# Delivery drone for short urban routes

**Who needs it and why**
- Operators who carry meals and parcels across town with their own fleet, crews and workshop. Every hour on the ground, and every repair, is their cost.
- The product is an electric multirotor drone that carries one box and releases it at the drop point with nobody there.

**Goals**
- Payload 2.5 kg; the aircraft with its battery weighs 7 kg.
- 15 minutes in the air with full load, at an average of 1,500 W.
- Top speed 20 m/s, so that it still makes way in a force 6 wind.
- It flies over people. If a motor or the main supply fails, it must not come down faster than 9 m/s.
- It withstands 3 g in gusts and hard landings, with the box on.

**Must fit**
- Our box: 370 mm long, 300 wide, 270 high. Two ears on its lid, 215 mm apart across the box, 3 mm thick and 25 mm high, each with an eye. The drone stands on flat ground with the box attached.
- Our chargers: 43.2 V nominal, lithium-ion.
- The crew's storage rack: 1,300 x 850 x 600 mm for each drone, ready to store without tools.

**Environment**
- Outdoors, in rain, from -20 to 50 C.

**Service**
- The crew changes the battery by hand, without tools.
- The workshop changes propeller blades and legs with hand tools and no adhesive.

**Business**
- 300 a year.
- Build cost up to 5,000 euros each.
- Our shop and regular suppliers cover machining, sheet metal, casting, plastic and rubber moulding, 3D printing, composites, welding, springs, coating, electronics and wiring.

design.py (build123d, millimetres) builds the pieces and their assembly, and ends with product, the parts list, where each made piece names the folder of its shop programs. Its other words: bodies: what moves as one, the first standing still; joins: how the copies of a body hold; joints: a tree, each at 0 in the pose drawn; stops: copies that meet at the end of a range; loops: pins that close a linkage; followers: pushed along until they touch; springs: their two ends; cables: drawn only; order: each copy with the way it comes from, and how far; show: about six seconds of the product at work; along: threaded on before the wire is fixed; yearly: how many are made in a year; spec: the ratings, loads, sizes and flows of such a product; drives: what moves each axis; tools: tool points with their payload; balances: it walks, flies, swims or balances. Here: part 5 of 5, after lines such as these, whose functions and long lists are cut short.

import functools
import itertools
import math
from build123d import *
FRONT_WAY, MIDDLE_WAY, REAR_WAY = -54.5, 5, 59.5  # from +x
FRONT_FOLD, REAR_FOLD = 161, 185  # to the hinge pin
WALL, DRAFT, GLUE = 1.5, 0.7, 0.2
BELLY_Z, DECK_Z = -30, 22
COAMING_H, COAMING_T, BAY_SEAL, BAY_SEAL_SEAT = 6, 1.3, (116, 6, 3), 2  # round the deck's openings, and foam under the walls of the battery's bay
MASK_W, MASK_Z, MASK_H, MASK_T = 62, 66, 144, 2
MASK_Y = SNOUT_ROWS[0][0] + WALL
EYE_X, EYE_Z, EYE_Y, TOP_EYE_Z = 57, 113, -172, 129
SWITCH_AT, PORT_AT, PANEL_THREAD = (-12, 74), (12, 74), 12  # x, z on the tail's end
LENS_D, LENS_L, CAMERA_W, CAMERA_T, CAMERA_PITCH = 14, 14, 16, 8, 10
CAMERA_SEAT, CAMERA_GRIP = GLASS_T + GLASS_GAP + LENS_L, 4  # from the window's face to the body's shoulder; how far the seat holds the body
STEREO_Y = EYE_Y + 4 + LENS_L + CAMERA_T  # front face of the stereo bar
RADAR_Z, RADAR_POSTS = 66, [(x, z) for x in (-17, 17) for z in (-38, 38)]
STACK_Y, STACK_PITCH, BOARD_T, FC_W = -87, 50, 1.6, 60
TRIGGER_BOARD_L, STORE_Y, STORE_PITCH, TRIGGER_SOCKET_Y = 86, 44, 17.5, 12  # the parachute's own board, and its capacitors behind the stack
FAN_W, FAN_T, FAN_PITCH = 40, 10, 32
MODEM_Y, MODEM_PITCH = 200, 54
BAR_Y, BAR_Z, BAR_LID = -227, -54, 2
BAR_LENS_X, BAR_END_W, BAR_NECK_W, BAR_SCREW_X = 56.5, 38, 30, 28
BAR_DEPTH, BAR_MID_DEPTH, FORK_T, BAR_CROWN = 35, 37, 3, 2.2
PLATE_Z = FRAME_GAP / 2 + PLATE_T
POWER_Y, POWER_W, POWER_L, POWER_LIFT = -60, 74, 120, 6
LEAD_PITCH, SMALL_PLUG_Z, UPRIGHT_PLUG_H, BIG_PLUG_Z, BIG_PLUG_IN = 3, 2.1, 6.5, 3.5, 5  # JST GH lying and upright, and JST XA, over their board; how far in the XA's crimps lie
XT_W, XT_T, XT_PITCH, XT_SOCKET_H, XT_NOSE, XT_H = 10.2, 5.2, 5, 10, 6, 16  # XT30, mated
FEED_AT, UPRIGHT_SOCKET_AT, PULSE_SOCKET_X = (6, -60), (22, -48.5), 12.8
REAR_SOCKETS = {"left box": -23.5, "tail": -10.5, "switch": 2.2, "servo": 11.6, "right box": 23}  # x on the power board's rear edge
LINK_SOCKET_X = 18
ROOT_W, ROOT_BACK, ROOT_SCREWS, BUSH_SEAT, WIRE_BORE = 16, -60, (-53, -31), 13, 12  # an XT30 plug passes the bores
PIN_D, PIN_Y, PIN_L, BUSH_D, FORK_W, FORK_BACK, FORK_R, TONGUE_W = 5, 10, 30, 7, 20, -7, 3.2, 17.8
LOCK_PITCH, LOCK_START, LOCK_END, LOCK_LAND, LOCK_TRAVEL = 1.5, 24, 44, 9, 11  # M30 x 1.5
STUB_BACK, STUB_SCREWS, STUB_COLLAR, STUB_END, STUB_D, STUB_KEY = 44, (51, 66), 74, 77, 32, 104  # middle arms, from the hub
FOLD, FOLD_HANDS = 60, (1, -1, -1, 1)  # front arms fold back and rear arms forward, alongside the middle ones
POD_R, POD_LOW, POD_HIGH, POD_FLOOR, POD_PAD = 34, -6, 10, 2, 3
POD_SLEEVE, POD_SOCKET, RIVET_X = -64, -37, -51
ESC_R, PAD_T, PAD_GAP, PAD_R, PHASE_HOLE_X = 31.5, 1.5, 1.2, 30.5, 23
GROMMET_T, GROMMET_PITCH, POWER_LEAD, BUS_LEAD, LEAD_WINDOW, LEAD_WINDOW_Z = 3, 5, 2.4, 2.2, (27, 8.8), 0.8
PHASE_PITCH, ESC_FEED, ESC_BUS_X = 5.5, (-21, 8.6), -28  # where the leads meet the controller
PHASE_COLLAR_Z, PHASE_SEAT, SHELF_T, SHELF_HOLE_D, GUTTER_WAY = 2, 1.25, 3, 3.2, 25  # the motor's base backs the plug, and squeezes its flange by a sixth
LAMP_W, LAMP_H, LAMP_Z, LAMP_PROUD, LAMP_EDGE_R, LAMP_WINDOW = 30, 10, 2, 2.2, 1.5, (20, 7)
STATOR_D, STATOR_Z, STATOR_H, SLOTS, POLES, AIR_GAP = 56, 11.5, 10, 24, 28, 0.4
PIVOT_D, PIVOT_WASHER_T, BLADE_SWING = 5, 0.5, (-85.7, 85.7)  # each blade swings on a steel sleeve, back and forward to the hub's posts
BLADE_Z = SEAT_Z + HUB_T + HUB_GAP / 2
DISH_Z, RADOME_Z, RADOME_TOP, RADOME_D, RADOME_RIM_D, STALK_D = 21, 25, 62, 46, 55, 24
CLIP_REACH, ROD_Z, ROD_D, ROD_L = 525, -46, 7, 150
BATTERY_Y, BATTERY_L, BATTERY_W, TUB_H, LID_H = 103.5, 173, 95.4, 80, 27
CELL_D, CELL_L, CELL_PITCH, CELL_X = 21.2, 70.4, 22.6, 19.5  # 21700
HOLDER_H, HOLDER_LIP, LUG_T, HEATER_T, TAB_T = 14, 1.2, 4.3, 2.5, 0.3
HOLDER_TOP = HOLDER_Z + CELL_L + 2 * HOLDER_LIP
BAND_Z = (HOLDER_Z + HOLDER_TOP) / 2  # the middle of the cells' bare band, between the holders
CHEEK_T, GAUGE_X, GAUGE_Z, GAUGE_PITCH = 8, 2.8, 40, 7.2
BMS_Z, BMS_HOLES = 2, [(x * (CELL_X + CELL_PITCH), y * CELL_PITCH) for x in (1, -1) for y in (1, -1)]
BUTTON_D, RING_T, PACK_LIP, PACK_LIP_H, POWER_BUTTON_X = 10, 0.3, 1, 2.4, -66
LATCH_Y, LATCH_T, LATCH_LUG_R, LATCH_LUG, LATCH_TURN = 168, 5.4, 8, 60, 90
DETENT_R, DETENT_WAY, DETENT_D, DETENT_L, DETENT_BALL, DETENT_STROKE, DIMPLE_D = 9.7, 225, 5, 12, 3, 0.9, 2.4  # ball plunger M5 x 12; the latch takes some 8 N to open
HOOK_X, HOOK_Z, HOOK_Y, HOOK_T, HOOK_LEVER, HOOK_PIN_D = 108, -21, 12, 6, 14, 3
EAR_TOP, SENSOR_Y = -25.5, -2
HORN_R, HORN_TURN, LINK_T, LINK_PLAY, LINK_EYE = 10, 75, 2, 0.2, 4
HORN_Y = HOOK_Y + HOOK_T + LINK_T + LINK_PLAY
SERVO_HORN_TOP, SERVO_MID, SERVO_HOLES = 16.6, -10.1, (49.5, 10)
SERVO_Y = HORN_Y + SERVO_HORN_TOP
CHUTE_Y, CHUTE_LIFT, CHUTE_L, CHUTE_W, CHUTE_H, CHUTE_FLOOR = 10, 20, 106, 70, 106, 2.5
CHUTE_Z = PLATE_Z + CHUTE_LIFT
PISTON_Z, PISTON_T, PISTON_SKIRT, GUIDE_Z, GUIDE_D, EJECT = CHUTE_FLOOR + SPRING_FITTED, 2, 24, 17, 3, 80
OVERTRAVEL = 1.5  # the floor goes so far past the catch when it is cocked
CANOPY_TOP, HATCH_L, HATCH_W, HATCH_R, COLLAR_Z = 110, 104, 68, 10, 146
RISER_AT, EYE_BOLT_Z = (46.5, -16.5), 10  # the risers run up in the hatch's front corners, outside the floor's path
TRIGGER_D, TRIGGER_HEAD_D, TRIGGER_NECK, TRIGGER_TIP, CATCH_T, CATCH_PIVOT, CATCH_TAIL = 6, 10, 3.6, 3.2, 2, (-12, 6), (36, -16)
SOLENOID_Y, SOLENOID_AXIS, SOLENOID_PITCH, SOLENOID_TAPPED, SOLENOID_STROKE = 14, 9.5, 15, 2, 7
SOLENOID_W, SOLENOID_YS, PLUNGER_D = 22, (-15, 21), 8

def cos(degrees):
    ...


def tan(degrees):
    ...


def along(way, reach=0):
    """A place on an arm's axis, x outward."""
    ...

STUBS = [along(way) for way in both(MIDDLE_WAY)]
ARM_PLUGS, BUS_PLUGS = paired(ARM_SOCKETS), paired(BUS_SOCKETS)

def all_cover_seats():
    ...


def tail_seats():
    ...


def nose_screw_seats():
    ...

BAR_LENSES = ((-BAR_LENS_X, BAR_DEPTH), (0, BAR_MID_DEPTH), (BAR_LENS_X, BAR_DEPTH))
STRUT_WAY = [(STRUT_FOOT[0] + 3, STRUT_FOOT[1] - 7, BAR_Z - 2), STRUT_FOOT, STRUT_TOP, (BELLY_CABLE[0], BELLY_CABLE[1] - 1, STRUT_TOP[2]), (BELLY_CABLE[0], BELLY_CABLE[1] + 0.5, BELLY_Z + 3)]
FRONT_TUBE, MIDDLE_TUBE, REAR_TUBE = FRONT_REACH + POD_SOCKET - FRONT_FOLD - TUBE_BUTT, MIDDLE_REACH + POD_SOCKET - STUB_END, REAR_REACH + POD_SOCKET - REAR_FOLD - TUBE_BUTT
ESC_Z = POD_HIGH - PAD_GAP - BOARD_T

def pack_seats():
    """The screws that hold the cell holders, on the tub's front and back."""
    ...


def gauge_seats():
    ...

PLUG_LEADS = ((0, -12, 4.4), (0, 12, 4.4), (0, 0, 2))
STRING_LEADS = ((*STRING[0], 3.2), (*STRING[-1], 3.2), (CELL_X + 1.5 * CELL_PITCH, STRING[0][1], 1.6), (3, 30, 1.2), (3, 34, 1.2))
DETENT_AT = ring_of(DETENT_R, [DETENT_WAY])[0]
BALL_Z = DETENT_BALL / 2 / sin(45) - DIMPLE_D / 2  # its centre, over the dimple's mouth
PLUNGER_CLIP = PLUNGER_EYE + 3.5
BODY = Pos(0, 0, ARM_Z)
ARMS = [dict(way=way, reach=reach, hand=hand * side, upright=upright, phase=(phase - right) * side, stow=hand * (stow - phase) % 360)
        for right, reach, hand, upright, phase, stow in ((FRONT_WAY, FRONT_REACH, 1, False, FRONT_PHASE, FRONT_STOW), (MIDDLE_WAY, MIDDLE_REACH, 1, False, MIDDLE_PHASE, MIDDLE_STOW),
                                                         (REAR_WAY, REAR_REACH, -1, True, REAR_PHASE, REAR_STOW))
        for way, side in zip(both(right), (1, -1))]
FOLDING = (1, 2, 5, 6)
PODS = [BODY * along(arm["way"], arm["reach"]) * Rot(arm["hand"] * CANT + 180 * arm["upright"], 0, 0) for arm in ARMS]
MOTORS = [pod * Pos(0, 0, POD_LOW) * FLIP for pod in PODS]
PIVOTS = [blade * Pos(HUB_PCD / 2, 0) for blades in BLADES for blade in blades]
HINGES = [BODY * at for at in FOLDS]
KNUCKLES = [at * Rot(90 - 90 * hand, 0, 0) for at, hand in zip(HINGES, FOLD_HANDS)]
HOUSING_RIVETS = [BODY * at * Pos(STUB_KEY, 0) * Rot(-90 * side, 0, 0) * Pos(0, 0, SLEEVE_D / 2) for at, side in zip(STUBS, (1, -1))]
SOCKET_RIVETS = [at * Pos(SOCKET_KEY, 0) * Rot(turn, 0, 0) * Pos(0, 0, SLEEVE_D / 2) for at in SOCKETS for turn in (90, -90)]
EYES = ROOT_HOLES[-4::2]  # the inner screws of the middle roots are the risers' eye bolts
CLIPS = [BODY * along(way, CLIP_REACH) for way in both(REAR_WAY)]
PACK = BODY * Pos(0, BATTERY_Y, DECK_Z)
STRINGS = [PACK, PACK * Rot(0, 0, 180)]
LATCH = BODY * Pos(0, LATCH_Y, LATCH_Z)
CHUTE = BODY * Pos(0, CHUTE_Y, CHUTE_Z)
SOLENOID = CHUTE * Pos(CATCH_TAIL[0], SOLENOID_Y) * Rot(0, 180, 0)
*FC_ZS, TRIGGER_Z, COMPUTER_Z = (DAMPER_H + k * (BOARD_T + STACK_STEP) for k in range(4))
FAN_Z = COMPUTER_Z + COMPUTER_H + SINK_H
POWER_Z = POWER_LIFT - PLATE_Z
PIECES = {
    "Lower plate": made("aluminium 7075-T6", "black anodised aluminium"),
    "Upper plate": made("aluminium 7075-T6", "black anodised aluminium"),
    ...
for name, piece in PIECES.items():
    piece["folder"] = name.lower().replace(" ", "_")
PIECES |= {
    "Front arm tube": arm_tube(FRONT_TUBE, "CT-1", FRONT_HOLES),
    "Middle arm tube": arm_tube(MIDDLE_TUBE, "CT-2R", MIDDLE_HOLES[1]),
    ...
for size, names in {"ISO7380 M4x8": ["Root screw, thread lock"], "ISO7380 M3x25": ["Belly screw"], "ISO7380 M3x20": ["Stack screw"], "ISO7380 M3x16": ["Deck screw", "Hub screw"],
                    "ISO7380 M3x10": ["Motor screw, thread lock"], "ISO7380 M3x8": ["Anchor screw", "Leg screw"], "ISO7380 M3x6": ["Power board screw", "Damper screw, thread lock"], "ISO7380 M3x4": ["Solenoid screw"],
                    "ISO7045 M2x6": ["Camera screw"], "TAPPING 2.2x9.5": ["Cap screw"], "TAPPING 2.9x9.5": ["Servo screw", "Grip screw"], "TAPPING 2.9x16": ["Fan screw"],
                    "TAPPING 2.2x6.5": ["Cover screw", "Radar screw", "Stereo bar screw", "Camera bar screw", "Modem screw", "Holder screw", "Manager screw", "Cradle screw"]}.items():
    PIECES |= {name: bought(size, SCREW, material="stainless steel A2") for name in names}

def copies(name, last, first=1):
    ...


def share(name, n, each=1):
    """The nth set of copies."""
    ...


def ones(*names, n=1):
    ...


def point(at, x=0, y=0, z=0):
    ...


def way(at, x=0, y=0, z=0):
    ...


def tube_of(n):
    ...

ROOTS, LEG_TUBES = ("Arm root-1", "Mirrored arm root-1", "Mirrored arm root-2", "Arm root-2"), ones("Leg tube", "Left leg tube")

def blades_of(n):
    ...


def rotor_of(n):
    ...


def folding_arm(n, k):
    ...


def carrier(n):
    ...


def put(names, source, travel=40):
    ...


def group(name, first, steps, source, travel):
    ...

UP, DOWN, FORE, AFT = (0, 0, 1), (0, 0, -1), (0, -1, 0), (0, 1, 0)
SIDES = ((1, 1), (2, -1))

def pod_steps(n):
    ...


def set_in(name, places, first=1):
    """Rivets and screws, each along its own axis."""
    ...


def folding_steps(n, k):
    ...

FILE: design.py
def middle_steps(k, side):
    n, out, top = k + 2, way(STUBS[k - 1], x=1), way(PODS[k + 1], z=1)
    housing = f"{'Right' if side > 0 else 'Left'} hook housing-1"
    skid = [put(f"Skid tube-{k}", FORE, 300), put(f"Foot post-{2 * k - 1}", FORE), put(f"Foot post-{2 * k}", AFT), put(share("Skid rivet", k, 3), DOWN, 12), put(share("Foot pad", k, 2), DOWN, 15),
            put(LEG_TUBES[k - 1], UP), put(f"Leg nut-{k}", way(STUBS[k - 1], x=-1), 12)]
    return [put(tube_of(n), out, 45), *group(f"hook housing {k}", housing, [put(f"Box sensor-{k}", (-side, 0, 0), 25)], out, MIDDLE_TUBE), *set_in("Housing rivet", [HOUSING_RIVETS[k - 1]], k),
            put(f"Cargo hook-{k}", DOWN), put(f"Hook pin-{k}", AFT, 25), put(f"Link screw-{k + 2}", AFT, 10), put(f"Leg socket-{k}", out, MIDDLE_TUBE), *set_in("Socket rivet", SOCKET_RIVETS[2 * k - 2:2 * k], 2 * k - 1),
            *pod_steps(n), put(f"Antenna base-{k}", top, 15), put(f"Satellite antenna-{k}", top, 10), put(f"Radome-{k}", top),
            *group(f"leg {k}", f"Skid tee-{k}", skid, DOWN, 50), put(f"Leg screw-{k}", way(STUBS[k - 1], x=-1), 12)]


def propeller_steps(n):
    source, (first, second) = way(MOTORS[n - 1], z=1), share("Hub plate", n, 2)
    inner, outer = (share(name, n, 3) for name in ("Thrust washer", "Blade spring washer")[::-1 if ARMS[n - 1]["upright"] else 1])  # the lift bears on the thrust washer
    return [put(first, source, 10), put(share("Hub post", n, 3) + share("Pivot sleeve", n, 3), source, 12), put(inner, source, 12), put(blades_of(n), source, 20), put(outer, source, 10), put(second, source, 10),
            put(share("Hub screw", n, 6), source, 20)]


def string_steps(k):
    tabs, rings = share("Cell tab", k, 11), share("Cell insulator", k, 12)
    return group(f"string {k}", f"Lower cell holder-{k}", [put(rings[::2], UP, 20), put(share("Cell", k, 12), UP, 20), put(rings[1::2], UP, 5), put(f"Upper cell holder-{k}", UP, 20), put(tabs[::2], DOWN, 5), put(tabs[1::2], UP, 5)], UP, 90)


def cover_screws(first, last):
    return [put(f"Cover screw-{k}", way(seat.location, z=1), 20) for k, seat in enumerate(nose_screw_seats() + all_cover_seats(), 1) if first <= k <= last]


def bush_steps(k):
    return ([put(name, way(KNUCKLES[k - 1], z=side), 7) for name, side in zip(share("Hinge bush", k, 2), (1, -1))]
            + [put(name, way(HINGES[k - 1], x=end), 35) for name, end in zip(share("Lead bush", k, 2), (-1, 1))])


ORDER = [
    {"put": ["Lower plate-1"]}, put(copies("Clinch standoff", 4), DOWN, 10), put(copies("Frame spar", 2), UP, 10),
    *[step for k in range(1, 5) for step in group(f"root {k}", ROOTS[k - 1], bush_steps(k), UP, 40)],
    *[step for k in (1, 2) for step in group(f"middle root {k}", f"Middle root-{k}", [put(f"Lead bush-{k + 8}", way(STUBS[k - 1], x=-1), 10)], UP, 40)],
    put(copies("Root screw, thread lock", 12), DOWN, 12),
    *group("servo", "Servo cradle-1", [put(ones("Cargo servo case", "Cargo servo horn"), FORE), put(copies("Servo screw", 4), FORE, 15)], UP, 40), put(copies("Cradle screw", 2), DOWN, 10),
    *[put(f"Cargo link-{k}", (side, 0, 0), 110) for k, side in SIDES], put(copies("Link screw", 2), FORE, 10),
    *group("power board", "Power board-1", [put(copies("Arm socket", 6), UP, 10)], UP, 40), put(copies("Power board screw", 4), UP), put(copies("Frame post", 4), UP, 10),
    *[put(f"Lead bush-{k + 10}", (side, 0, 0), 10) for k, side in SIDES],
    *group("upper plate", "Upper plate-1", [put(copies("Stack damper", 4) + copies("Parachute anchor", 4), UP, 10), put("Battery socket-1", UP, 10),
                                            put(copies("Damper screw, thread lock", 4) + copies("Anchor screw", 4) + copies("Socket screw", 2), DOWN, 10)], UP, 20),
    put(copies("Root screw, thread lock", 22, 13) + copies("Riser eye bolt", 2), UP, 12), put("Lower hull-1", DOWN), put("Upper hull-1", UP, 50), put(copies("Deck screw", 4) + copies("Bay seal", 2) + ["Socket seal-1"], UP, 20),
    *group("camera bar", "Camera bar-1", [put(copies("Camera window", 6, 4), DOWN, 5), put(copies("Camera", 6, 4), UP), put("Camera fork-1", UP, 10), put(copies("Camera bar screw", 2), UP, 10)], DOWN, 20),
    put(copies("Belly screw", 4), DOWN, 30),
    *[step for k, side in SIDES for step in middle_steps(k, side)],
    *[step for k, n in enumerate(FOLDING, 1) for step in folding_steps(n, k)],
    put(copies("Arm plug", 6), UP, 30), *[step for k in (1, 2) for step in (put(f"Flight controller-{k}", UP, 10), put(share("Stack stud post", k, 4), UP, 10))],
    put("Parachute trigger-1", UP, 10), put(copies("Stack top post", 4), UP, 10), put("Vision computer-1", UP, 10),
    put("Heat sink-1", UP, 10), put(copies("Stack screw", 4), UP, 25), put("Fan-1", UP, 10), put("Fan seal-1", UP, 10), put(copies("Fan screw", 2), UP, 20), put("Modem-1", UP, 10), put(copies("Modem screw", 2), UP, 10),
    *group("ejector", "Parachute tube-1", [put("Catch sleeve-1", DOWN, 10), put("Catch washer-1", UP, CHUTE_H), put("Ejector spring-1", UP, CHUTE_H), *group("floor", "Parachute floor-1", [put("Trigger pin-1", UP, 50)], UP, CHUTE_H + 10),
                                           *[put(f"Guide pin-{k}", (side, 0, 0), 15) for k, side in SIDES], put("Trigger catch-1", AFT, 60), put("Catch screw-1", DOWN, 15), put("Catch nut-1", UP, CHUTE_H),
                                           put(ones("Solenoid frame", "Solenoid plunger", "Solenoid spring"), DOWN, 20), put(copies("Solenoid screw", 2), UP, CHUTE_H + 10)], UP, 30),
    put(copies("Anchor screw", 8, 5), UP, CHUTE_H + 10), put("Parachute canopy-1", UP, 90),
    *group("mid cover", "Mid cover-1", [put("Seam seal-1", FORE, 10), put("Computer duct-1", DOWN, 110)], UP, 140), *cover_screws(5, 8), *group("hatch", "Parachute hatch-1", [put("Hatch seal-1", DOWN, 8)], UP, 25),
    *group("tail", "Tail cover-1", [put("Latch insert-1", UP, 10), put(ones("Safety switch", "Service port"), way(tail_seats()[0].location, z=1), 25),
                                    put(copies("Panel nut", 2), way(tail_seats()[0].location, z=-1), 22),
                                    *group("battery duct", "Battery duct-1", [put("Battery fan-1", (1, 0, 0), 45)], DOWN, 70)], UP, 60), *cover_screws(9, 12),
    *group("nose", "Nose shell-1", [put("Nose mask-1", AFT, 170), put(ones("Right rain baffle", "Left rain baffle"), AFT, 150), put("Radar-1", AFT, 170), put(copies("Radar screw", 4), AFT, 170), put("Camera-3", AFT, 170),
                                    *group("stereo pair", "Stereo bar-1", [put(copies("Camera", 2), FORE, 10), put(copies("Camera screw", 4), AFT, 10)], AFT, 150), put(copies("Stereo bar screw", 2), AFT, 130),
                                    put(ones("Right bezel", "Left bezel", "Radar panel"), FORE, 60), put(copies("Camera window", 3), FORE, 10)], UP, 150), *cover_screws(1, 4),
    *[step for n in range(1, 7) for step in propeller_steps(n)],
    *group("battery", "Battery tub-1", [put("Battery plug-1", UP, 90), put(copies("Battery heater", 2), UP, 90), *string_steps(1), *string_steps(2),
                                        *[put(f"Holder screw-{k}", way(seat.location, z=1), 10) for k, seat in enumerate(pack_seats(), 1)],
                                        put("Battery manager-1", UP, 15), put(copies("Manager screw", 4), UP, 12),
                                        *group("battery lid", "Battery lid-1", [put(ones("Power button", "Battery grip"), UP, 25), put("Panel nut-3", DOWN, 30), put(copies("Grip screw", 2), UP, 12)], UP, 15),
                                        *[step for k, side in SIDES for step in group(f"cheek {k}", f"Battery cheek-{k}", [{"put": [f"Battery gauge-{k}"], "path": [[0, 2, 0], [-10 * side, 0, 0]]}], (side, 0, 0), 10)]], UP, 140),
    put("Battery latch-1", UP, 10), put("Latch washer-1", UP, 5), put("Latch screw-1", UP, 15), put(ones("Detent body", "Detent ball"), UP, 15),
]

JOINS = [
    *[[spar, "Upper plate-1", "glue"] for spar in copies("Frame spar", 2)],  # the lower plate only takes their tabs, so it unscrews with the power board and the servo
    *[[post, "Lower plate-1", "press"] for post in copies("Clinch standoff", 4)],
    *[[name, "Nose shell-1", "glue"] for name in ones("Nose mask", "Right bezel", "Left bezel", "Right rain baffle", "Left rain baffle")], ["Radar panel-1", "Nose mask-1", "glue"],
    ["Camera-3", "Nose mask-1", "glue"], *[[camera, "Camera bar-1", "glue"] for camera in copies("Camera", 6, 4)],  # at the body's seat, from behind and away from the lens
    *[[window, seat, "glue"] for window, seat in zip(copies("Camera window", 6), ones("Right bezel", "Left bezel", "Nose mask") + ["Camera bar-1"] * 3)],
    ["Seam seal-1", "Mid cover-1", "glue"], *[[seal, "Upper hull-1", "glue"] for seal in copies("Bay seal", 2) + ["Socket seal-1"]],
    ["Computer duct-1", "Mid cover-1", "glue"], ["Fan seal-1", "Fan-1", "glue"], ["Battery duct-1", "Tail cover-1", "glue"], ["Battery fan-1", "Battery duct-1", "snap"],
    ["Latch insert-1", "Tail cover-1", "press"],  # set hot
    *[join for n in range(1, 7) for join in (
        [f"Arm socket-{n}", "Power board-1", "solder"], [f"Arm plug-{n}", f"Arm socket-{n}", "press"], [f"Phase header-{n}", f"Motor controller-{n}", "solder"],
        [f"Drain plug-{n}", f"Motor pod-{n}" if ARMS[n - 1]["upright"] else f"Pod cap-{n}", "press"], *[[limiter, f"Motor pod-{n}", "press"] for limiter in share("Compression limiter", n, 4)],
        [f"Lead grommet-{n}", f"Motor pod-{n}", "press"], [f"Motor pod-{n}", tube_of(n), "glue"], [f"Pod lamp-{n}", f"Motor pod-{n}", "glue"], [f"Motor stator-{n}", f"Motor base-{n}", "glue"], [f"Magnet ring-{n}", f"Motor bell-{n}", "glue"],
        [f"Motor shaft-{n}", f"Motor bell-{n}", "press"], [f"Shaft clip-{n}", f"Motor shaft-{n}", "snap"], *[[ring, f"Motor base-{n}", "press"] for ring in share("Bearing outer ring", n, 2)],
        *[[ring, f"Motor shaft-{n}", "glue"] for ring in share("Bearing inner ring", n, 2)])],  # a slide fit, whose retaining compound cures while the wave washer preloads the bearings
    *[join for k, n in enumerate(FOLDING, 1) for join in (
        [f"Knuckle collar-{k}", f"Arm knuckle-{k}", "press"], [tube_of(n), f"Arm knuckle-{k}", "glue"], [f"Hinge pin-{k}", f"Arm knuckle-{k}", "press"], *[[bush, ROOTS[k - 1], "press"] for bush in share("Hinge bush", k, 2) + share("Lead bush", k, 2)])],  # bushes are sold oversize and drawn at their hole's size
    *[join for k, housing in enumerate(ones("Right hook housing", "Left hook housing"), 1) for join in (
        [f"Lead bush-{k + 8}", f"Middle root-{k}", "press"], [f"Lead bush-{k + 10}", f"Frame spar-{k}", "press"], [tube_of(k + 2), f"Middle root-{k}", "glue"], [housing, tube_of(k + 2), "glue"], [f"Hook pin-{k}", housing, "press"], [f"Box sensor-{k}", housing, "glue"],
        [f"Leg socket-{k}", tube_of(k + 2), "glue"], [LEG_TUBES[k - 1], f"Skid tee-{k}", "glue"], [f"Leg nut-{k}", LEG_TUBES[k - 1], "stake"], [f"Skid tube-{k}", f"Skid tee-{k}", "glue"],
        *[[post, f"Skid tube-{k}", "glue"] for post in share("Foot post", k, 2)],
        [f"Antenna base-{k}", f"Motor pod-{k + 2}", "glue"], [f"Satellite antenna-{k}", f"Antenna base-{k}", "glue"], [f"Radome-{k}", f"Antenna base-{k}", "glue"],
        [f"Aerial clip-{k}", tube_of(k + 4), "glue"], [f"Aerial-{k}", f"Aerial clip-{k}", "glue"],
        [f"Battery cheek-{k}", "Battery tub-1", "glue"], [f"Battery gauge-{k}", f"Battery cheek-{k}", "glue"], [f"Battery heater-{k}", "Battery tub-1", "glue"], [f"Guide pin-{k}", "Parachute floor-1", "press"],
        *[[cell, other, "glue"] for cell, ring in zip(share("Cell", k, 12), share("Cell insulator", k, 12)) for other in (ring, f"Lower cell holder-{k}", f"Upper cell holder-{k}")],
        *[[holder, "Battery tub-1", "glue"] for holder in ones("Lower cell holder", "Upper cell holder", n=k)],  # a bead of silicone round each flange, which fills the leads' notches too
        *[[tab, cell, "weld"] for j, tab in enumerate(share("Cell tab", k, 11)) for cell in share("Cell", k, 12)[j:j + 2]])],
    *[[pad, post, "glue"] for pad, post in zip(copies("Foot pad", 4), copies("Foot post", 4))],
    ["Battery lid-1", "Battery tub-1", "glue"],
    ["Battery plug-1", "Battery tub-1", "glue"],
    ["Catch sleeve-1", "Parachute tube-1", "press"], ["Trigger pin-1", "Parachute floor-1", "press"], ["Parachute canopy-1", "Parachute floor-1", "rests"], ["Parachute hatch-1", "Parachute canopy-1", "glue"], ["Hatch seal-1", "Parachute hatch-1", "glue"],
]

BODIES = {
    "frame": ["Lower plate-1"],
    **{f"arm {n}": folding_arm(n, k) for k, n in enumerate(FOLDING, 1)},
    **{f"lock {n}": ones("Lock sleeve", "Lock ring", n=k) for k, n in enumerate(FOLDING, 1)},
    **{f"rotor {n}": rotor_of(n) for n in range(1, 7)},
    **{f"blade {n}{letter}": [blade] for n in range(1, 7) for letter, blade in zip("abc", blades_of(n))},
    "horn": ["Cargo servo horn-1"] + copies("Link screw", 2),
    **{f"link {k}": [f"Cargo link-{k}"] for k in (1, 2)},
    **{f"hook {k}": [f"Cargo hook-{k}", f"Link screw-{k + 2}"] for k in (1, 2)},
    "battery": (ones("Battery tub", "Battery lid", "Battery grip", "Power button", "Battery manager", "Battery plug") + copies("Battery cheek", 2) + copies("Battery gauge", 2) + copies("Battery heater", 2) + copies("Lower cell holder", 2) + copies("Upper cell holder", 2)
                + copies("Cell", 24) + copies("Cell insulator", 24) + copies("Cell tab", 22) + copies("Holder screw", 8) + copies("Manager screw", 4) + copies("Grip screw", 2) + ["Panel nut-3"]),
    "latch": ones("Battery latch", "Detent body"),
    "detent": ["Detent ball-1"],
    "plunger": ["Solenoid plunger-1"],
    "catch": ["Trigger catch-1"],
    "parachute": ones("Parachute floor", "Trigger pin", "Parachute canopy", "Parachute hatch", "Hatch seal") + copies("Guide pin", 2),
}

UNLOCK = 360 * LOCK_TRAVEL / LOCK_PITCH  # clear of the beak


def stowed(n):
    """A propeller with its blades swung together, turned out of the folding arm's way."""
    arm = ARMS[n - 1]
    return {f"rotor {n}": arm["stow"], **dict(zip((f"blade {n}b", f"blade {n}c"), BLADE_SWING[::arm["hand"] * (1 if arm["upright"] else -1)]))}


def blade_stops(n):
    """Each blade swings back to one of the hub's posts and forward to the next."""
    arm, posts = ARMS[n - 1], share("Hub post", n, 3)
    return [{"joint": f"blade {n}{letter}", "at": at, "between": [blade, post]} for j, (letter, blade) in enumerate(zip("abc", blades_of(n)))
            for at, post in zip(BLADE_SWING, (posts[j - 1], posts[j])[::arm["hand"] * (1 if arm["upright"] else -1)])]


JOINTS = [
    *[joint for k, n in enumerate(FOLDING, 1) for joint in (
        {"name": f"fold {n}", "type": "hinge", "on": "frame", "moves": f"arm {n}", "at": point(KNUCKLES[k - 1], y=PIN_Y), "axis": way(KNUCKLES[k - 1], z=1), "range": [0, FOLD],
         "after": {f"lock {n}": UNLOCK, **stowed(n), **stowed(4 - n % 2)}, "holds_by": [f"Lock sleeve-{k}", ROOTS[k - 1]]},
        {"name": f"lock {n}", "type": "screw", "on": f"arm {n}", "moves": f"lock {n}", "at": point(HINGES[k - 1]), "axis": way(HINGES[k - 1], x=1), "pitch": LOCK_PITCH, "range": [0, UNLOCK]})],
    *[{"name": f"rotor {n}", "type": "hinge", "on": carrier(n), "moves": f"rotor {n}", "at": point(motor, z=BLADE_Z), "axis": way(motor, z=arm["hand"] * (1 if arm["upright"] else -1))}
      for n, (motor, arm) in enumerate(zip(MOTORS, ARMS), 1)],
    *[{"name": f"blade {n}{letter}", "type": "hinge", "on": f"rotor {n}", "moves": f"blade {n}{letter}", "at": point(at), "axis": way(at, z=ARMS[n - 1]["hand"]), "range": BLADE_SWING, "holds_by": [washer, blade]}
      for n in range(1, 7) for letter, at, washer, blade in zip("abc", PIVOTS[3 * n - 3:], share("Blade spring washer", n, 3), blades_of(n))],
    {"name": "cargo release", "type": "hinge", "on": "frame", "moves": "horn", "at": point(BODY, y=HORN_Y), "axis": FORE, "range": [0, HORN_TURN]},
    *[joint for k, side in SIDES for joint in (
        {"name": f"link {k}", "type": "hinge", "on": "horn", "moves": f"link {k}", "at": point(BODY, side * HORN_R, HORN_Y - LINK_T / 2), "axis": FORE},
        {"name": f"hook {k}", "type": "hinge", "on": "frame", "moves": f"hook {k}", "at": point(BODY, side * HOOK_X, HOOK_Y + HOOK_T / 2, HOOK_Z), "axis": (0, -side, 0)})],
    {"name": "battery latch", "type": "hinge", "on": "frame", "moves": "latch", "at": point(LATCH), "axis": UP, "range": [0, LATCH_TURN], "holds_by": ["Detent ball-1", "Tail cover-1"]},
    {"name": "detent", "type": "slide", "on": "latch", "moves": "detent", "at": point(LATCH, *DETENT_AT, BALL_Z), "axis": UP, "range": [0, DETENT_STROKE]},
    {"name": "battery", "type": "slide", "on": "frame", "moves": "battery", "at": point(PACK), "axis": UP, "range": [0, 120], "after": {"battery latch": LATCH_TURN}, "comes_out": True, "holds_by": "hand"},  # it sinks home by its weight, and the latch swings over it
    {"name": "trigger", "type": "slide", "on": "frame", "moves": "plunger", "at": point(SOLENOID, z=SOLENOID_AXIS), "axis": AFT, "range": [0, SOLENOID_STROKE]},
    {"name": "catch", "type": "hinge", "on": "frame", "moves": "catch", "at": point(CHUTE, *CATCH_PIVOT, -CATCH_T / 2), "axis": UP},
    # Only the floor stops at the end of its stroke; canopy and hatch fly on
    {"name": "eject", "type": "slide", "on": "frame", "moves": "parachute", "at": point(CHUTE, z=PISTON_Z), "axis": UP, "range": [-OVERTRAVEL, EJECT], "after": {"trigger": SOLENOID_STROKE}, "holds_by": ["Trigger catch-1", "Trigger pin-1"]},
]


def cable(d, finish, *route):
    """A lead along straight runs, bent to three diameters. A point lies on the frame, in the fuselage's coordinates, or is (body, place, x, y, z)."""
    stops = [(stop[0], Vector(point(*stop[1:]))) if isinstance(stop[0], str) else ("frame", Vector(point(BODY, *stop))) for stop in route]
    ways = [(b - a).normalized() for (_, a), (_, b) in zip(stops, stops[1:])]
    through = [(*stops[0], ways[0])]
    for (body, corner), before, after in zip(stops[1:], ways, ways[1:]):
        back = 3.15 * d * tan(before.get_angle(after) / 2)
        through += [(body, corner - before * back, before), (body, corner + after * back, after)] if back > 0.3 else [(body, corner, after)]
    return {"d": d, "finish": finish, "through": [[body, [round(v, 2) for v in at], [round(v, 4) for v in heading]] for body, at, heading in (*through, (*stops[-1], ways[-1]))]}


def beside(route, gap):
    """The same route, so far to its left in plan."""
    lefts = [Vector(a[1] - b[1], b[0] - a[0]).normalized() for a, b in zip(route, route[1:])]
    return [tuple(Vector(p) + (a + b) * (gap / (1 + a.dot(b)))) for p, a, b in zip(route, lefts[:1] + lefts, lefts + lefts[-1:])]


def on_arm(n, reach, z=0):
    return point(along(ARMS[n - 1]["way"], reach), z=z)


RED, BLUE, JACKET, LOOM = "red silicone", "blue silicone", "black silicone", "grey silicone"
SMALL_Z, BIG_Z, UPRIGHT_Z, ARM_PLUG_TOP = (POWER_Z + BOARD_T + z for z in (SMALL_PLUG_Z, BIG_PLUG_Z, UPRIGHT_PLUG_H, XT_H))
MODEM_LEAD_Z = DECK_Z + COAMING_H + 3
POWER_FRONT, POWER_BACK, SOCKET_Z = POWER_Y - POWER_L / 2, POWER_Y + POWER_L / 2, PLATE_Z + COMPUTER_Z + BOARD_T + 2


def slack(body, hinge, y):
    """Waves in an arm's tube, which give 24 mm: a fold takes 12, and all of it lets a controller be lifted out of its pod."""
    return [(body, hinge, x, y, z) for x, z in ((86, 0), *[(98 + 24 * k, 9 * (-1) ** k) for k in range(6)], (230, 0))]


def arm_cables(n):
    """Plus, minus and the signal loom from the power board's plugs to the controller, and three phases on to the stator. The leads slide in the tube when the arm folds."""
    arm, pod, body, side, plug = ARMS[n - 1], PODS[n - 1], carrier(n), 1 if n % 2 else -1, ARM_PLUGS[n - 1]
    fold, (x, y, _), (bus_x, bus_y, _) = (FRONT_FOLD, STUB_END + 50, REAR_FOLD)[(n - 1) // 2], plug.position, BUS_PLUGS[n - 1].position
    arch, bus_arch = ARM_PLUG_TOP + 3.15 * POWER_LEAD, UPRIGHT_Z + 3.2 * BUS_LEAD
    way_out = ([point(plug, 26.3), on_arm(n, fold + ROOT_BACK - 5)], [point(plug, 26.3), on_arm(n, STUB_BACK)],
               [(x, -14, 10), (x, 3, 4), (side * 47, 3, 4), (side * 47, 19, 8), (side * 47, on_arm(n, 47 / cos(REAR_WAY))[1], 4), on_arm(n, fold + ROOT_BACK - 5)])[(n - 1) // 2] + [on_arm(n, fold + FORK_BACK - 2)]
    hinge, halfway = BODY * along(arm["way"], fold), BODY * along(arm["way"], arm["reach"] - 112) * Rot(90 * arm["upright"], 0, 0)
    leads = []
    for k, d, finish in ((1, POWER_LEAD, RED), (-1, POWER_LEAD, JACKET), (0, BUS_LEAD, LOOM)):
        gap, end = k * LEAD_PITCH, ESC_Z - (d / 2 if k else SMALL_PLUG_Z)
        if k:
            start = [point(plug, u, k * XT_PITCH / 2, z) for u, z in ((0, ARM_PLUG_TOP), (0, arch), (10.7, arch))] + [point(plug, 18, gap, 10)] * (n > 4) + beside(way_out, gap)[n > 4:]
        else:
            start = [(bus_x, bus_y, UPRIGHT_Z), (bus_x, bus_y, bus_arch)] + ([(x, -14, bus_arch), *way_out[1:]] if n > 4 else [point(plug, u, 0, bus_arch) for u in (14.4, 20.7)[n < 3:]] + way_out)
        gripped = [(body, pod, x, k * GROMMET_PITCH, LAMP_Z) for x in (-70, POD_SOCKET + 4 + abs(k))]
        ends = [(body, pod, ESC_FEED[0] - 2, k * (ESC_FEED[1] - 0.5), end), (body, pod, ESC_FEED[0] + 1, k * ESC_FEED[1], end)] if k else [(body, pod, ESC_BUS_X, 0, end - 1.5)]
        leads.append(cable(d, finish, *start, (body, hinge, LOCK_START, gap, 0), *slack(body, hinge, gap), (body, halfway, 0, gap, 0), *gripped, *ends))
    return leads + [cable(2, finish, (body, pod, PHASE_HOLE_X, k * PHASE_PITCH, POD_LOW - PHASE_SEAT), (body, pod, PHASE_HOLE_X - 0.8, k * PHASE_PITCH, POD_LOW - STATOR_Z + 2.5)) for k, finish in ((-1, RED), (0, JACKET), (1, BLUE))]


def mast_run(k, off, z):
    """From a satellite receiver, down its stalk and in along the middle arm."""
    mast = PODS[k + 1]
    return [("frame", mast, RIVET_X + off, 0, RADOME_Z - 1), ("frame", mast, RIVET_X + off, 0, 6 - off), on_arm(k + 2, STUB_END + 30, z), on_arm(k + 2, STUB_BACK - 4, z)]


def side_cables(k, side):
    """The satellite antenna, the aerial, a flight controller's supply and bus, and the box sensor of one side."""
    rear, board, box_x = k + 4, PLATE_Z + FC_ZS[k - 1] + BOARD_T + SMALL_PLUG_Z, REAR_SOCKETS["right box" if side > 0 else "left box"]
    return [cable(1.4, LOOM, *mast_run(k, -0.45, 3.3), (side * 20, -16, 8), (side * 13, -23, 11), (side * 13, -27, 22), (side * 4, -42, board), (0, STACK_Y + FC_W / 2 + 6, board), (0, STACK_Y + FC_W / 2, board)),
            cable(1.6, JACKET, (side * 10, MODEM_Y - 16, MODEM_LEAD_Z), (side * 10, 167, MODEM_LEAD_Z), (side * 10, 165, 4), (side * 20, 104, 4), (side * 28, 79.5, 4), (side * 49, 79.5, 3.5), on_arm(rear, 120, 3), on_arm(rear, REAR_FOLD + FORK_BACK - 2, 3),
                  (f"arm {rear}", HINGES[k + 1], LOCK_START + 4, 0, 3), *slack(f"arm {rear}", HINGES[k + 1], 6), (f"arm {rear}", CLIPS[k - 1], -50, 0, -6), (f"arm {rear}", CLIPS[k - 1], 0, 0, -6), (f"arm {rear}", CLIPS[k - 1], 0, 0, ROD_Z + ROD_D / 2)),
            cable(2.4, LOOM, (side * LINK_SOCKET_X, POWER_FRONT, SMALL_Z), (side * (LINK_SOCKET_X - 3), -128.5, SMALL_Z), (side * 3, -128.5, board), (0, STACK_Y - FC_W / 2, board)),
            *[cable(1, finish, (side * (HOOK_X - 3.1), SENSOR_Y + dy, EAR_TOP + 3), (side * 85, SENSOR_Y + dy, EAR_TOP + 3), (side * 74, 15, dy - 8), (side * 50, 16, dy - 8), (side * 35, 16, dy - 8), (box_x + dy, 9, SMALL_Z), (box_x + dy, POWER_BACK, SMALL_Z))
              for dy, finish in ((0.6, BLUE), (-0.6, JACKET))]]

def pack_cables():
    top, manager = HOLDER_TOP - HOLDER_LIP, TUB_H + BMS_Z + BOARD_T
    leads = [cable(d, finish, ("battery", PACK, x, y, manager), ("battery", PACK, x, y, 16)) for (x, y, d), finish in zip(PLUG_LEADS, (RED, JACKET, LOOM))]
    for at, (_, side) in zip(STRINGS, SIDES):
        run = lambda d, finish, *route, at=at: cable(d, finish, *[("battery", at, *p) for p in route])
        leads += [run(d, finish, (x, y, top + TAB_T * (finish == LOOM)), (x, y, manager)) for (x, y, d), finish in zip(STRING_LEADS, (JACKET, RED, LOOM))]  # the loom: balance leads and thermistor
        leads += [run(d, finish, (CELL_X + CELL_PITCH - 33, y, WALL + 1.2), (x, y, WALL + 1.2), (x, y, manager)) for (x, y, d), finish in zip(STRING_LEADS[3:], (RED, JACKET))]  # heater
        seat = gauge_seats()[0].origin
        leads += [run(1.2, LOOM, (side * (seat.X + 2.3), 4.7 - BATTERY_W / 2, GAUGE_Z), (side * (seat.X + 3), seat.Y, GAUGE_Z + 2), (side * (seat.X + 3), seat.Y, seat.Z), (side * 81.5, seat.Y, seat.Z),
                      (side * 81.5, seat.Y, manager - 0.8), (side * 61, -16, manager - 0.8), at=PACK)]
    for dx, finish in ((2.25, BLUE), (-2.25, JACKET)):  # the power button's leads let the lid lie beside the tub
        x = POWER_BUTTON_X + dx
        leads.append(run(1, finish, (x, 0, TUB_H + LID_H - 19), (x, 0, TUB_H + 2), (x, 32, TUB_H + 2), (x, 32, TUB_H + 20), (x + 15, 22, TUB_H + 20), (x + 15, -12, TUB_H + 20), (x + 15, -12, manager), at=PACK))
    return leads


def socket_run(side, y, *route, d=1.2, finish=LOOM):
    """A lead from one of the computer's side sockets."""
    return cable(d, finish, (side * 34.5, STACK_Y + y, SOCKET_Z), (side * (37 + 4 * d), STACK_Y + y, SOCKET_Z), *route)


def hank(place, steps, low, high):
    """A service loop, laid up and down from the first step to the last. place makes a point of a step and a height."""
    return [place(step, z) for k, step in enumerate(steps) for z in (low, high)[::-1 if k % 2 else 1]]


def tail_run(d, finish, x, *route):
    """A lead from the power board's rear edge, over the servo on the side that its horn doesn't sweep, and aft between the plates."""
    return cable(d, finish, (x, POWER_BACK, SMALL_Z), (x, 6, SMALL_Z), (route[0][0], 21, 12), *route)


TAIL_X, SERVO_X, SWITCH = REAR_SOCKETS["tail"], REAR_SOCKETS["servo"], BODY * tail_seats()[0].location
PULSE_Z, TRIGGER_TOP = PLATE_Z + FC_ZS[1] + BOARD_T + SMALL_PLUG_Z, PLATE_Z + TRIGGER_Z + BOARD_T
# Rails. 43.2 V: two 12S strings, each fused on the battery manager, whose soft-start switch the power button works; 27 to 35 A in a loaded hover and 70 A at most, through the blade connector and thin-wall 10 AWG
# to the power board. From there each arm has a 20 A fuse, an XT30 and 16 AWG (12 A). 12 V, 3 A: a converter with its own fuse, for the computer with its fan, radar and cameras, the modem and the battery's fan (2.8 A in all).
# 6 V, 3 A: a second converter with its own fuse, for the servo. Each flight controller takes both through diodes, makes its own 5 V and 3.3 V, and feeds one satellite receiver; the receivers share a link for the heading.
# Motors: a sensorless three-phase bridge in each pod, commanded on the CAN pair, or by the second flight controller's pulse line if the pair fails. Servo and box sensors: on the power board, for both flight controllers.
# Stop: each pole of the safety switch passes one converter's voltage to the RUN line, which enables the gate supply of every bridge and arms the parachute. Open, it leaves all six bridges without gate drive and the bus working.
# Parachute: its trigger board has its own fuse, sensors and processor, and 3000 uF behind a diode (1.9 J at 36 V) that run it and fire the solenoid when the battery is gone. It pulls RUN low as it fires, and stays armed 3 s after RUN falls.
# A loom is drawn as one lead. Signal plugs (JST GH for leads to 1 mm, XA for thicker ones), the strings' end tabs, ties and the braided sleeve over each hinge aren't drawn
CABLES = [
    # The parachute's risers; their slack is packed in the bag
    *[cable(3, "yellow aramid cord", (eye.X, eye.Y, PLATE_Z + EYE_BOLT_Z + 8), (side * RISER_AT[0], RISER_AT[1], CHUTE_Z + 45), (side * RISER_AT[0], RISER_AT[1], COLLAR_Z + 5), (side * 30.4, -1.6, CHUTE_Z + CANOPY_TOP))
      for eye, side in zip(EYES, (1, -1))],
    cable(0.9, BLUE, *mast_run(1, 0.7, -3.3), *mast_run(2, 0.7, -3.3)[::-1]),
    cable(2.2, LOOM, (PULSE_SOCKET_X, STACK_Y + FC_W / 2, PULSE_Z), (PULSE_SOCKET_X, UPRIGHT_SOCKET_AT[1], PULSE_Z), (*UPRIGHT_SOCKET_AT, PLATE_Z), (*UPRIGHT_SOCKET_AT, UPRIGHT_Z)),
    cable(2.2, LOOM, *[(-UPRIGHT_SOCKET_AT[0], UPRIGHT_SOCKET_AT[1], z) for z in (UPRIGHT_Z, DECK_Z)], (-38, -52, 36), *[(-x, STACK_Y + TRIGGER_SOCKET_Y, TRIGGER_TOP + SMALL_PLUG_Z) for x in (38, FC_W / 2)]),  # the trigger's supply and bus
    *[lead for n in range(1, 7) for lead in arm_cables(n)], *[lead for k, side in SIDES for lead in side_cables(k, side)], *pack_cables(),
    *[cable(4.4, finish, (side * 2.5, BATTERY_Y - 11, PLATE_Z - 5), (side * FEED_AT[0], BATTERY_Y - 11, -24), (side * FEED_AT[0], FEED_AT[1], -24), (side * FEED_AT[0], FEED_AT[1], POWER_Z)) for side, finish in ((1, RED), (-1, JACKET))],
    tail_run(2, LOOM, TAIL_X + 4, (TAIL_X + 4, 80, 12), (-3, BATTERY_Y - 17, 12)),  # the battery's bus
    tail_run(2.6, LOOM, TAIL_X, (TAIL_X, 130, 10), (-3, 166, 8), (-3, 166, MODEM_LEAD_Z), (-3, MODEM_Y - 16, MODEM_LEAD_Z)),  # modem
    # The tail's leads have 180 mm to spare, so that it lifts off and lies beside the deck while they are plugged. The fan's pair is spliced into the modem's supply at the board's plug
    *[tail_run(1, finish, socket + dx, (min(socket, -4) + dx, 60, 12), (lane + dx, 80, 6), (lane + dx, 163 + y / 2, 6), (lane + dx, 163 + y / 2, 36 + dx),
               *hank(lambda step, z: (lane + dx - 28, step + y / 2, z + dx), (163, 176, 189), 36, 104), ("frame", SWITCH, x, y, -28), ("frame", SWITCH, x, y, -19))
      for socket, lane, y in ((TAIL_X - 4.4, -14, 2), (REAR_SOCKETS["switch"], -6.5, -2)) for dx, x, finish in ((0.6, 2.25, BLUE), (-0.6, -2.25, JACKET))],
    cable(2.6, JACKET, (23, MODEM_Y + 9, MODEM_LEAD_Z), (50, MODEM_Y + 9, MODEM_LEAD_Z), (50, 200, 84), *hank(lambda step, z: (50, step, z), (183, 165), 84, 34)[:3], (50, 165, 108), (PORT_AT[0], 178, 108),
          (PORT_AT[0], 208, PORT_AT[1] + 0.3), ("frame", BODY * tail_seats()[1].location, 0, 0, -14)),
    *[tail_run(1, finish, TAIL_X - 2.3 + dx, (TAIL_X - 2.3 + dx, 135, 12.5), (3.5 + dx, 166, 12.5), (3.5 + dx, 166, MODEM_LEAD_Z + 4), (20, 178 - dx, MODEM_LEAD_Z + 4),
               *hank(lambda step, z: (step, 178 - dx, z), (45, 37, 29), MODEM_LEAD_Z + 4, 102)[:-1], *[(x, 178 - dx, DECK_Z + BAND_Z) for x in (29, FAN_W / 2)]) for dx, finish in ((0.5, RED), (-0.5, JACKET))],
    *[cable(1.2, finish, *beside([(SERVO_MID + 20.2, SERVO_Y + 22, 0), (25, SERVO_Y + 22, 0), (25, 30, -9), (SERVO_X + 4, 13, -9), (SERVO_X, 5, BIG_Z), (SERVO_X, POWER_BACK - BIG_PLUG_IN, BIG_Z)], gap))
      for gap, finish in ((-1.25, RED), (0, BLUE), (1.25, JACKET))],
    *[cable(1.4, finish, *[(x, STACK_Y + TRIGGER_SOCKET_Y + off, TRIGGER_TOP + BIG_PLUG_Z) for x in (FC_W / 2 - BIG_PLUG_IN, 39 - off)], *[(CATCH_TAIL[0] + 8.5, y, DECK_Z + 2 + off) for y in (-45, CHUTE_Y + SOLENOID_Y + SOLENOID_YS[0])])
      for off, finish in ((1.25, RED), (-1.25, JACKET))],
    *[socket_run(-1, 18 + dx, (-50 - dx, STACK_Y - 6, 40), (-30 - dx, -126 - dx, 36), (dx - 6, -129 - dx, 34), (dx, -129, BIG_Z), (dx, POWER_FRONT + BIG_PLUG_IN, BIG_Z), d=1.6, finish=finish)
      for dx, finish in ((-2, RED), (0, LOOM), (2, JACKET))],  # the computer's supply and bus
    *[socket_run(1, 18 + dy, (42, STACK_Y + 12 + dy, PLATE_Z + FAN_Z + 1.5), (FAN_W / 2, STACK_Y + 12 + dy, PLATE_Z + FAN_Z + 1.5), finish=finish) for dy, finish in ((0.7, RED), (-0.7, JACKET))],
    # The nose's leads are 280 mm long and more, so that it lifts 150 and lies beside the hull while they are plugged; their slack lies in front of the stack
    *[socket_run(-1, dx, (-45 - dx, STACK_Y - 14, 58), (-41 - dx, -150 + dx, 58), (-41 - dx, -150 + dx, 38), (34, -150 + dx, 38), (34, -150 + dx, 94), (-12 - dx, -150 + dx, 94), (-12 - dx, -150 + dx, RADAR_Z),
                 (-12 - dx, MASK_Y + MASK_T + 4 + BOARD_T + 11, RADAR_Z), d=1.6, finish=finish) for dx, finish in ((-2, RED), (0, LOOM), (2, JACKET))],
    *[socket_run(side, -18, (side * 42, -124, SOCKET_Z), *hank(lambda step, z: (side * step, -124, z), (42, 31, 20, 9), 99, 48)[1:], (side * 52, -138, 99), (side * 52, STEREO_Y - 4, 99), (side * 52, STEREO_Y - 4, EYE_Z - CAMERA_W / 2)) for side in (1, -1)],
    socket_run(-1, -15, (-42, -108, 104), *hank(lambda step, z: (step, -140, z), (-36, -24, -12, 0), 104, 62)[:-1], (0, -140, TOP_EYE_Z), (0, MASK_Y + CAMERA_SEAT + CAMERA_T, TOP_EYE_Z)),
    *[socket_run(1, 2 * k, (38, -112, 30), (29 + k, -123, 18), (29 + k, -153, 18), *[(x + 0.8 * k, y, z) for x, y, z in STRUT_WAY[:0:-1]], *route)
      for k, route in enumerate([[(54, BAR_Y - 4, BAR_Z - 5), (40, BAR_Y - 8, BAR_Z - 6), (x + 14, BAR_Y - 8, BAR_Z - 6), (x, BAR_Y - 3, BAR_Z - 6), (x, BAR_Y - 3, BAR_Z + 23.5 - depth)] for x, depth in BAR_LENSES[:2]]
                                + [[(54, BAR_Y - 4, BAR_Z - 5), (BAR_LENS_X, BAR_Y - 4, BAR_Z + 23.5 - BAR_DEPTH)]], -1)],
]
product = {
    "name": "Six-rotor delivery drone",
    "yearly": 300,
    "pieces": PIECES,
    "bodies": BODIES,
    "joins": JOINS,
    "joints": JOINTS,
    "stops": [*[{"joint": f"fold {n}", "at": at, "between": [f"Arm knuckle-{k}", ROOTS[k - 1]]} for k, n in enumerate(FOLDING, 1) for at in (0, FOLD)],
              *[{"joint": f"lock {n}", "at": at, "between": [f"Lock sleeve-{k}", other]} for k, n in enumerate(FOLDING, 1) for at, other in ((0, ROOTS[k - 1]), (UNLOCK, f"Knuckle rivet-{k}"))],
              *[stop for n in range(1, 7) for stop in blade_stops(n)],
              *[{"joint": "battery latch", "at": at, "between": ["Battery latch-1", "Tail cover-1"]} for at in (0, LATCH_TURN)],
              {"joint": "battery", "at": 0, "between": ["Battery tub-1", "Upper hull-1"]},
              {"joint": "trigger", "at": SOLENOID_STROKE, "between": ["Solenoid plunger-1", "Solenoid frame-1"]},
              *[{"joint": "eject", "at": at, "between": ["Guide pin-1", "Parachute tube-1"]} for at in (-OVERTRAVEL, EJECT)]],
    "followers": [{"joint": "detent", "between": ["Detent ball-1", "Tail cover-1"], "toward": -1}],
    "loops": [*[{"between": [f"link {k}", f"hook {k}"], "at": point(BODY, side * HOOK_X, HORN_Y - LINK_T / 2, HOOK_Z + HOOK_LEVER), "axis": FORE} for k, side in SIDES],
              {"between": ["catch", "plunger"], "type": "slot", "at": point(CHUTE, *CATCH_TAIL, -CATCH_T / 2), "axis": UP, "along": (1, 0, 0)}],
    "springs": [{"copy": "Ejector spring-1", "from": ["frame", point(CHUTE, z=CHUTE_FLOOR)], "to": ["parachute", point(CHUTE, z=PISTON_Z)]},
                {"copy": "Solenoid spring-1", "from": ["frame", point(SOLENOID, 0, SOLENOID_YS[0], SOLENOID_AXIS)], "to": ["plunger", point(SOLENOID, 0, PLUNGER_CLIP, SOLENOID_AXIS)]}],
    "cables": CABLES,
    "drives": [*[{"joint": f"rotor {n}", "by": [f"Motor stator-{n}", f"Magnet ring-{n}"], "rated": 0.6, "peak": 1.0, "speed": 4200 * 6} for n in range(1, 7)],
               {"joint": "cargo release", "by": ["Cargo servo case-1", "Cargo servo horn-1"], "rated": 0.65, "peak": 2, "speed": 360},
               {"joint": "trigger", "by": ["Solenoid frame-1", "Solenoid plunger-1"], "rated": 1.5, "peak": 15, "speed": 700}],
    "tools": [{"on": f"Cargo hook-{k}", "at": point(BODY, side * HOOK_X, HOOK_Y + HOOK_T / 2, HOOK_Z - 11), "payload_kg": 1.25} for k, side in SIDES],  # a 2.5 kg box on two hooks
    "balances": True,
    "order": ORDER,
    "show": [{"move": {"cargo release": HORN_TURN}, "seconds": 0.7}, {"move": {"cargo release": 0}, "seconds": 0.7},
             {"move": {f"rotor {n}": 1800 for n in range(1, 7)}, "seconds": 3.5, "steady": True}, {"move": {"cargo release": HORN_TURN}, "seconds": 0.7}, {"move": {"cargo release": 0}, "seconds": 0.7}],
    "spec": {"grams": 7000, "volts": 43.2, "watts": 1500, "run_hours": 0.25, "celsius": [-20, 50], "use": "outdoor", "rpm": 2900, "hot": dict.fromkeys(copies("Battery heater", 2), 45),
             "loads": [*[{"on": f"Motor bell-{n}", "newtons": 34, "way": UP} for n in (1, 3, 5)],  # full thrust
                       {"on": "Cargo hook-1", "newtons": 37, "way": DOWN, "at": point(BODY, HOOK_X, HOOK_Y + HOOK_T / 2, HOOK_Z - 11)}]},  # half the box at 3 g
}
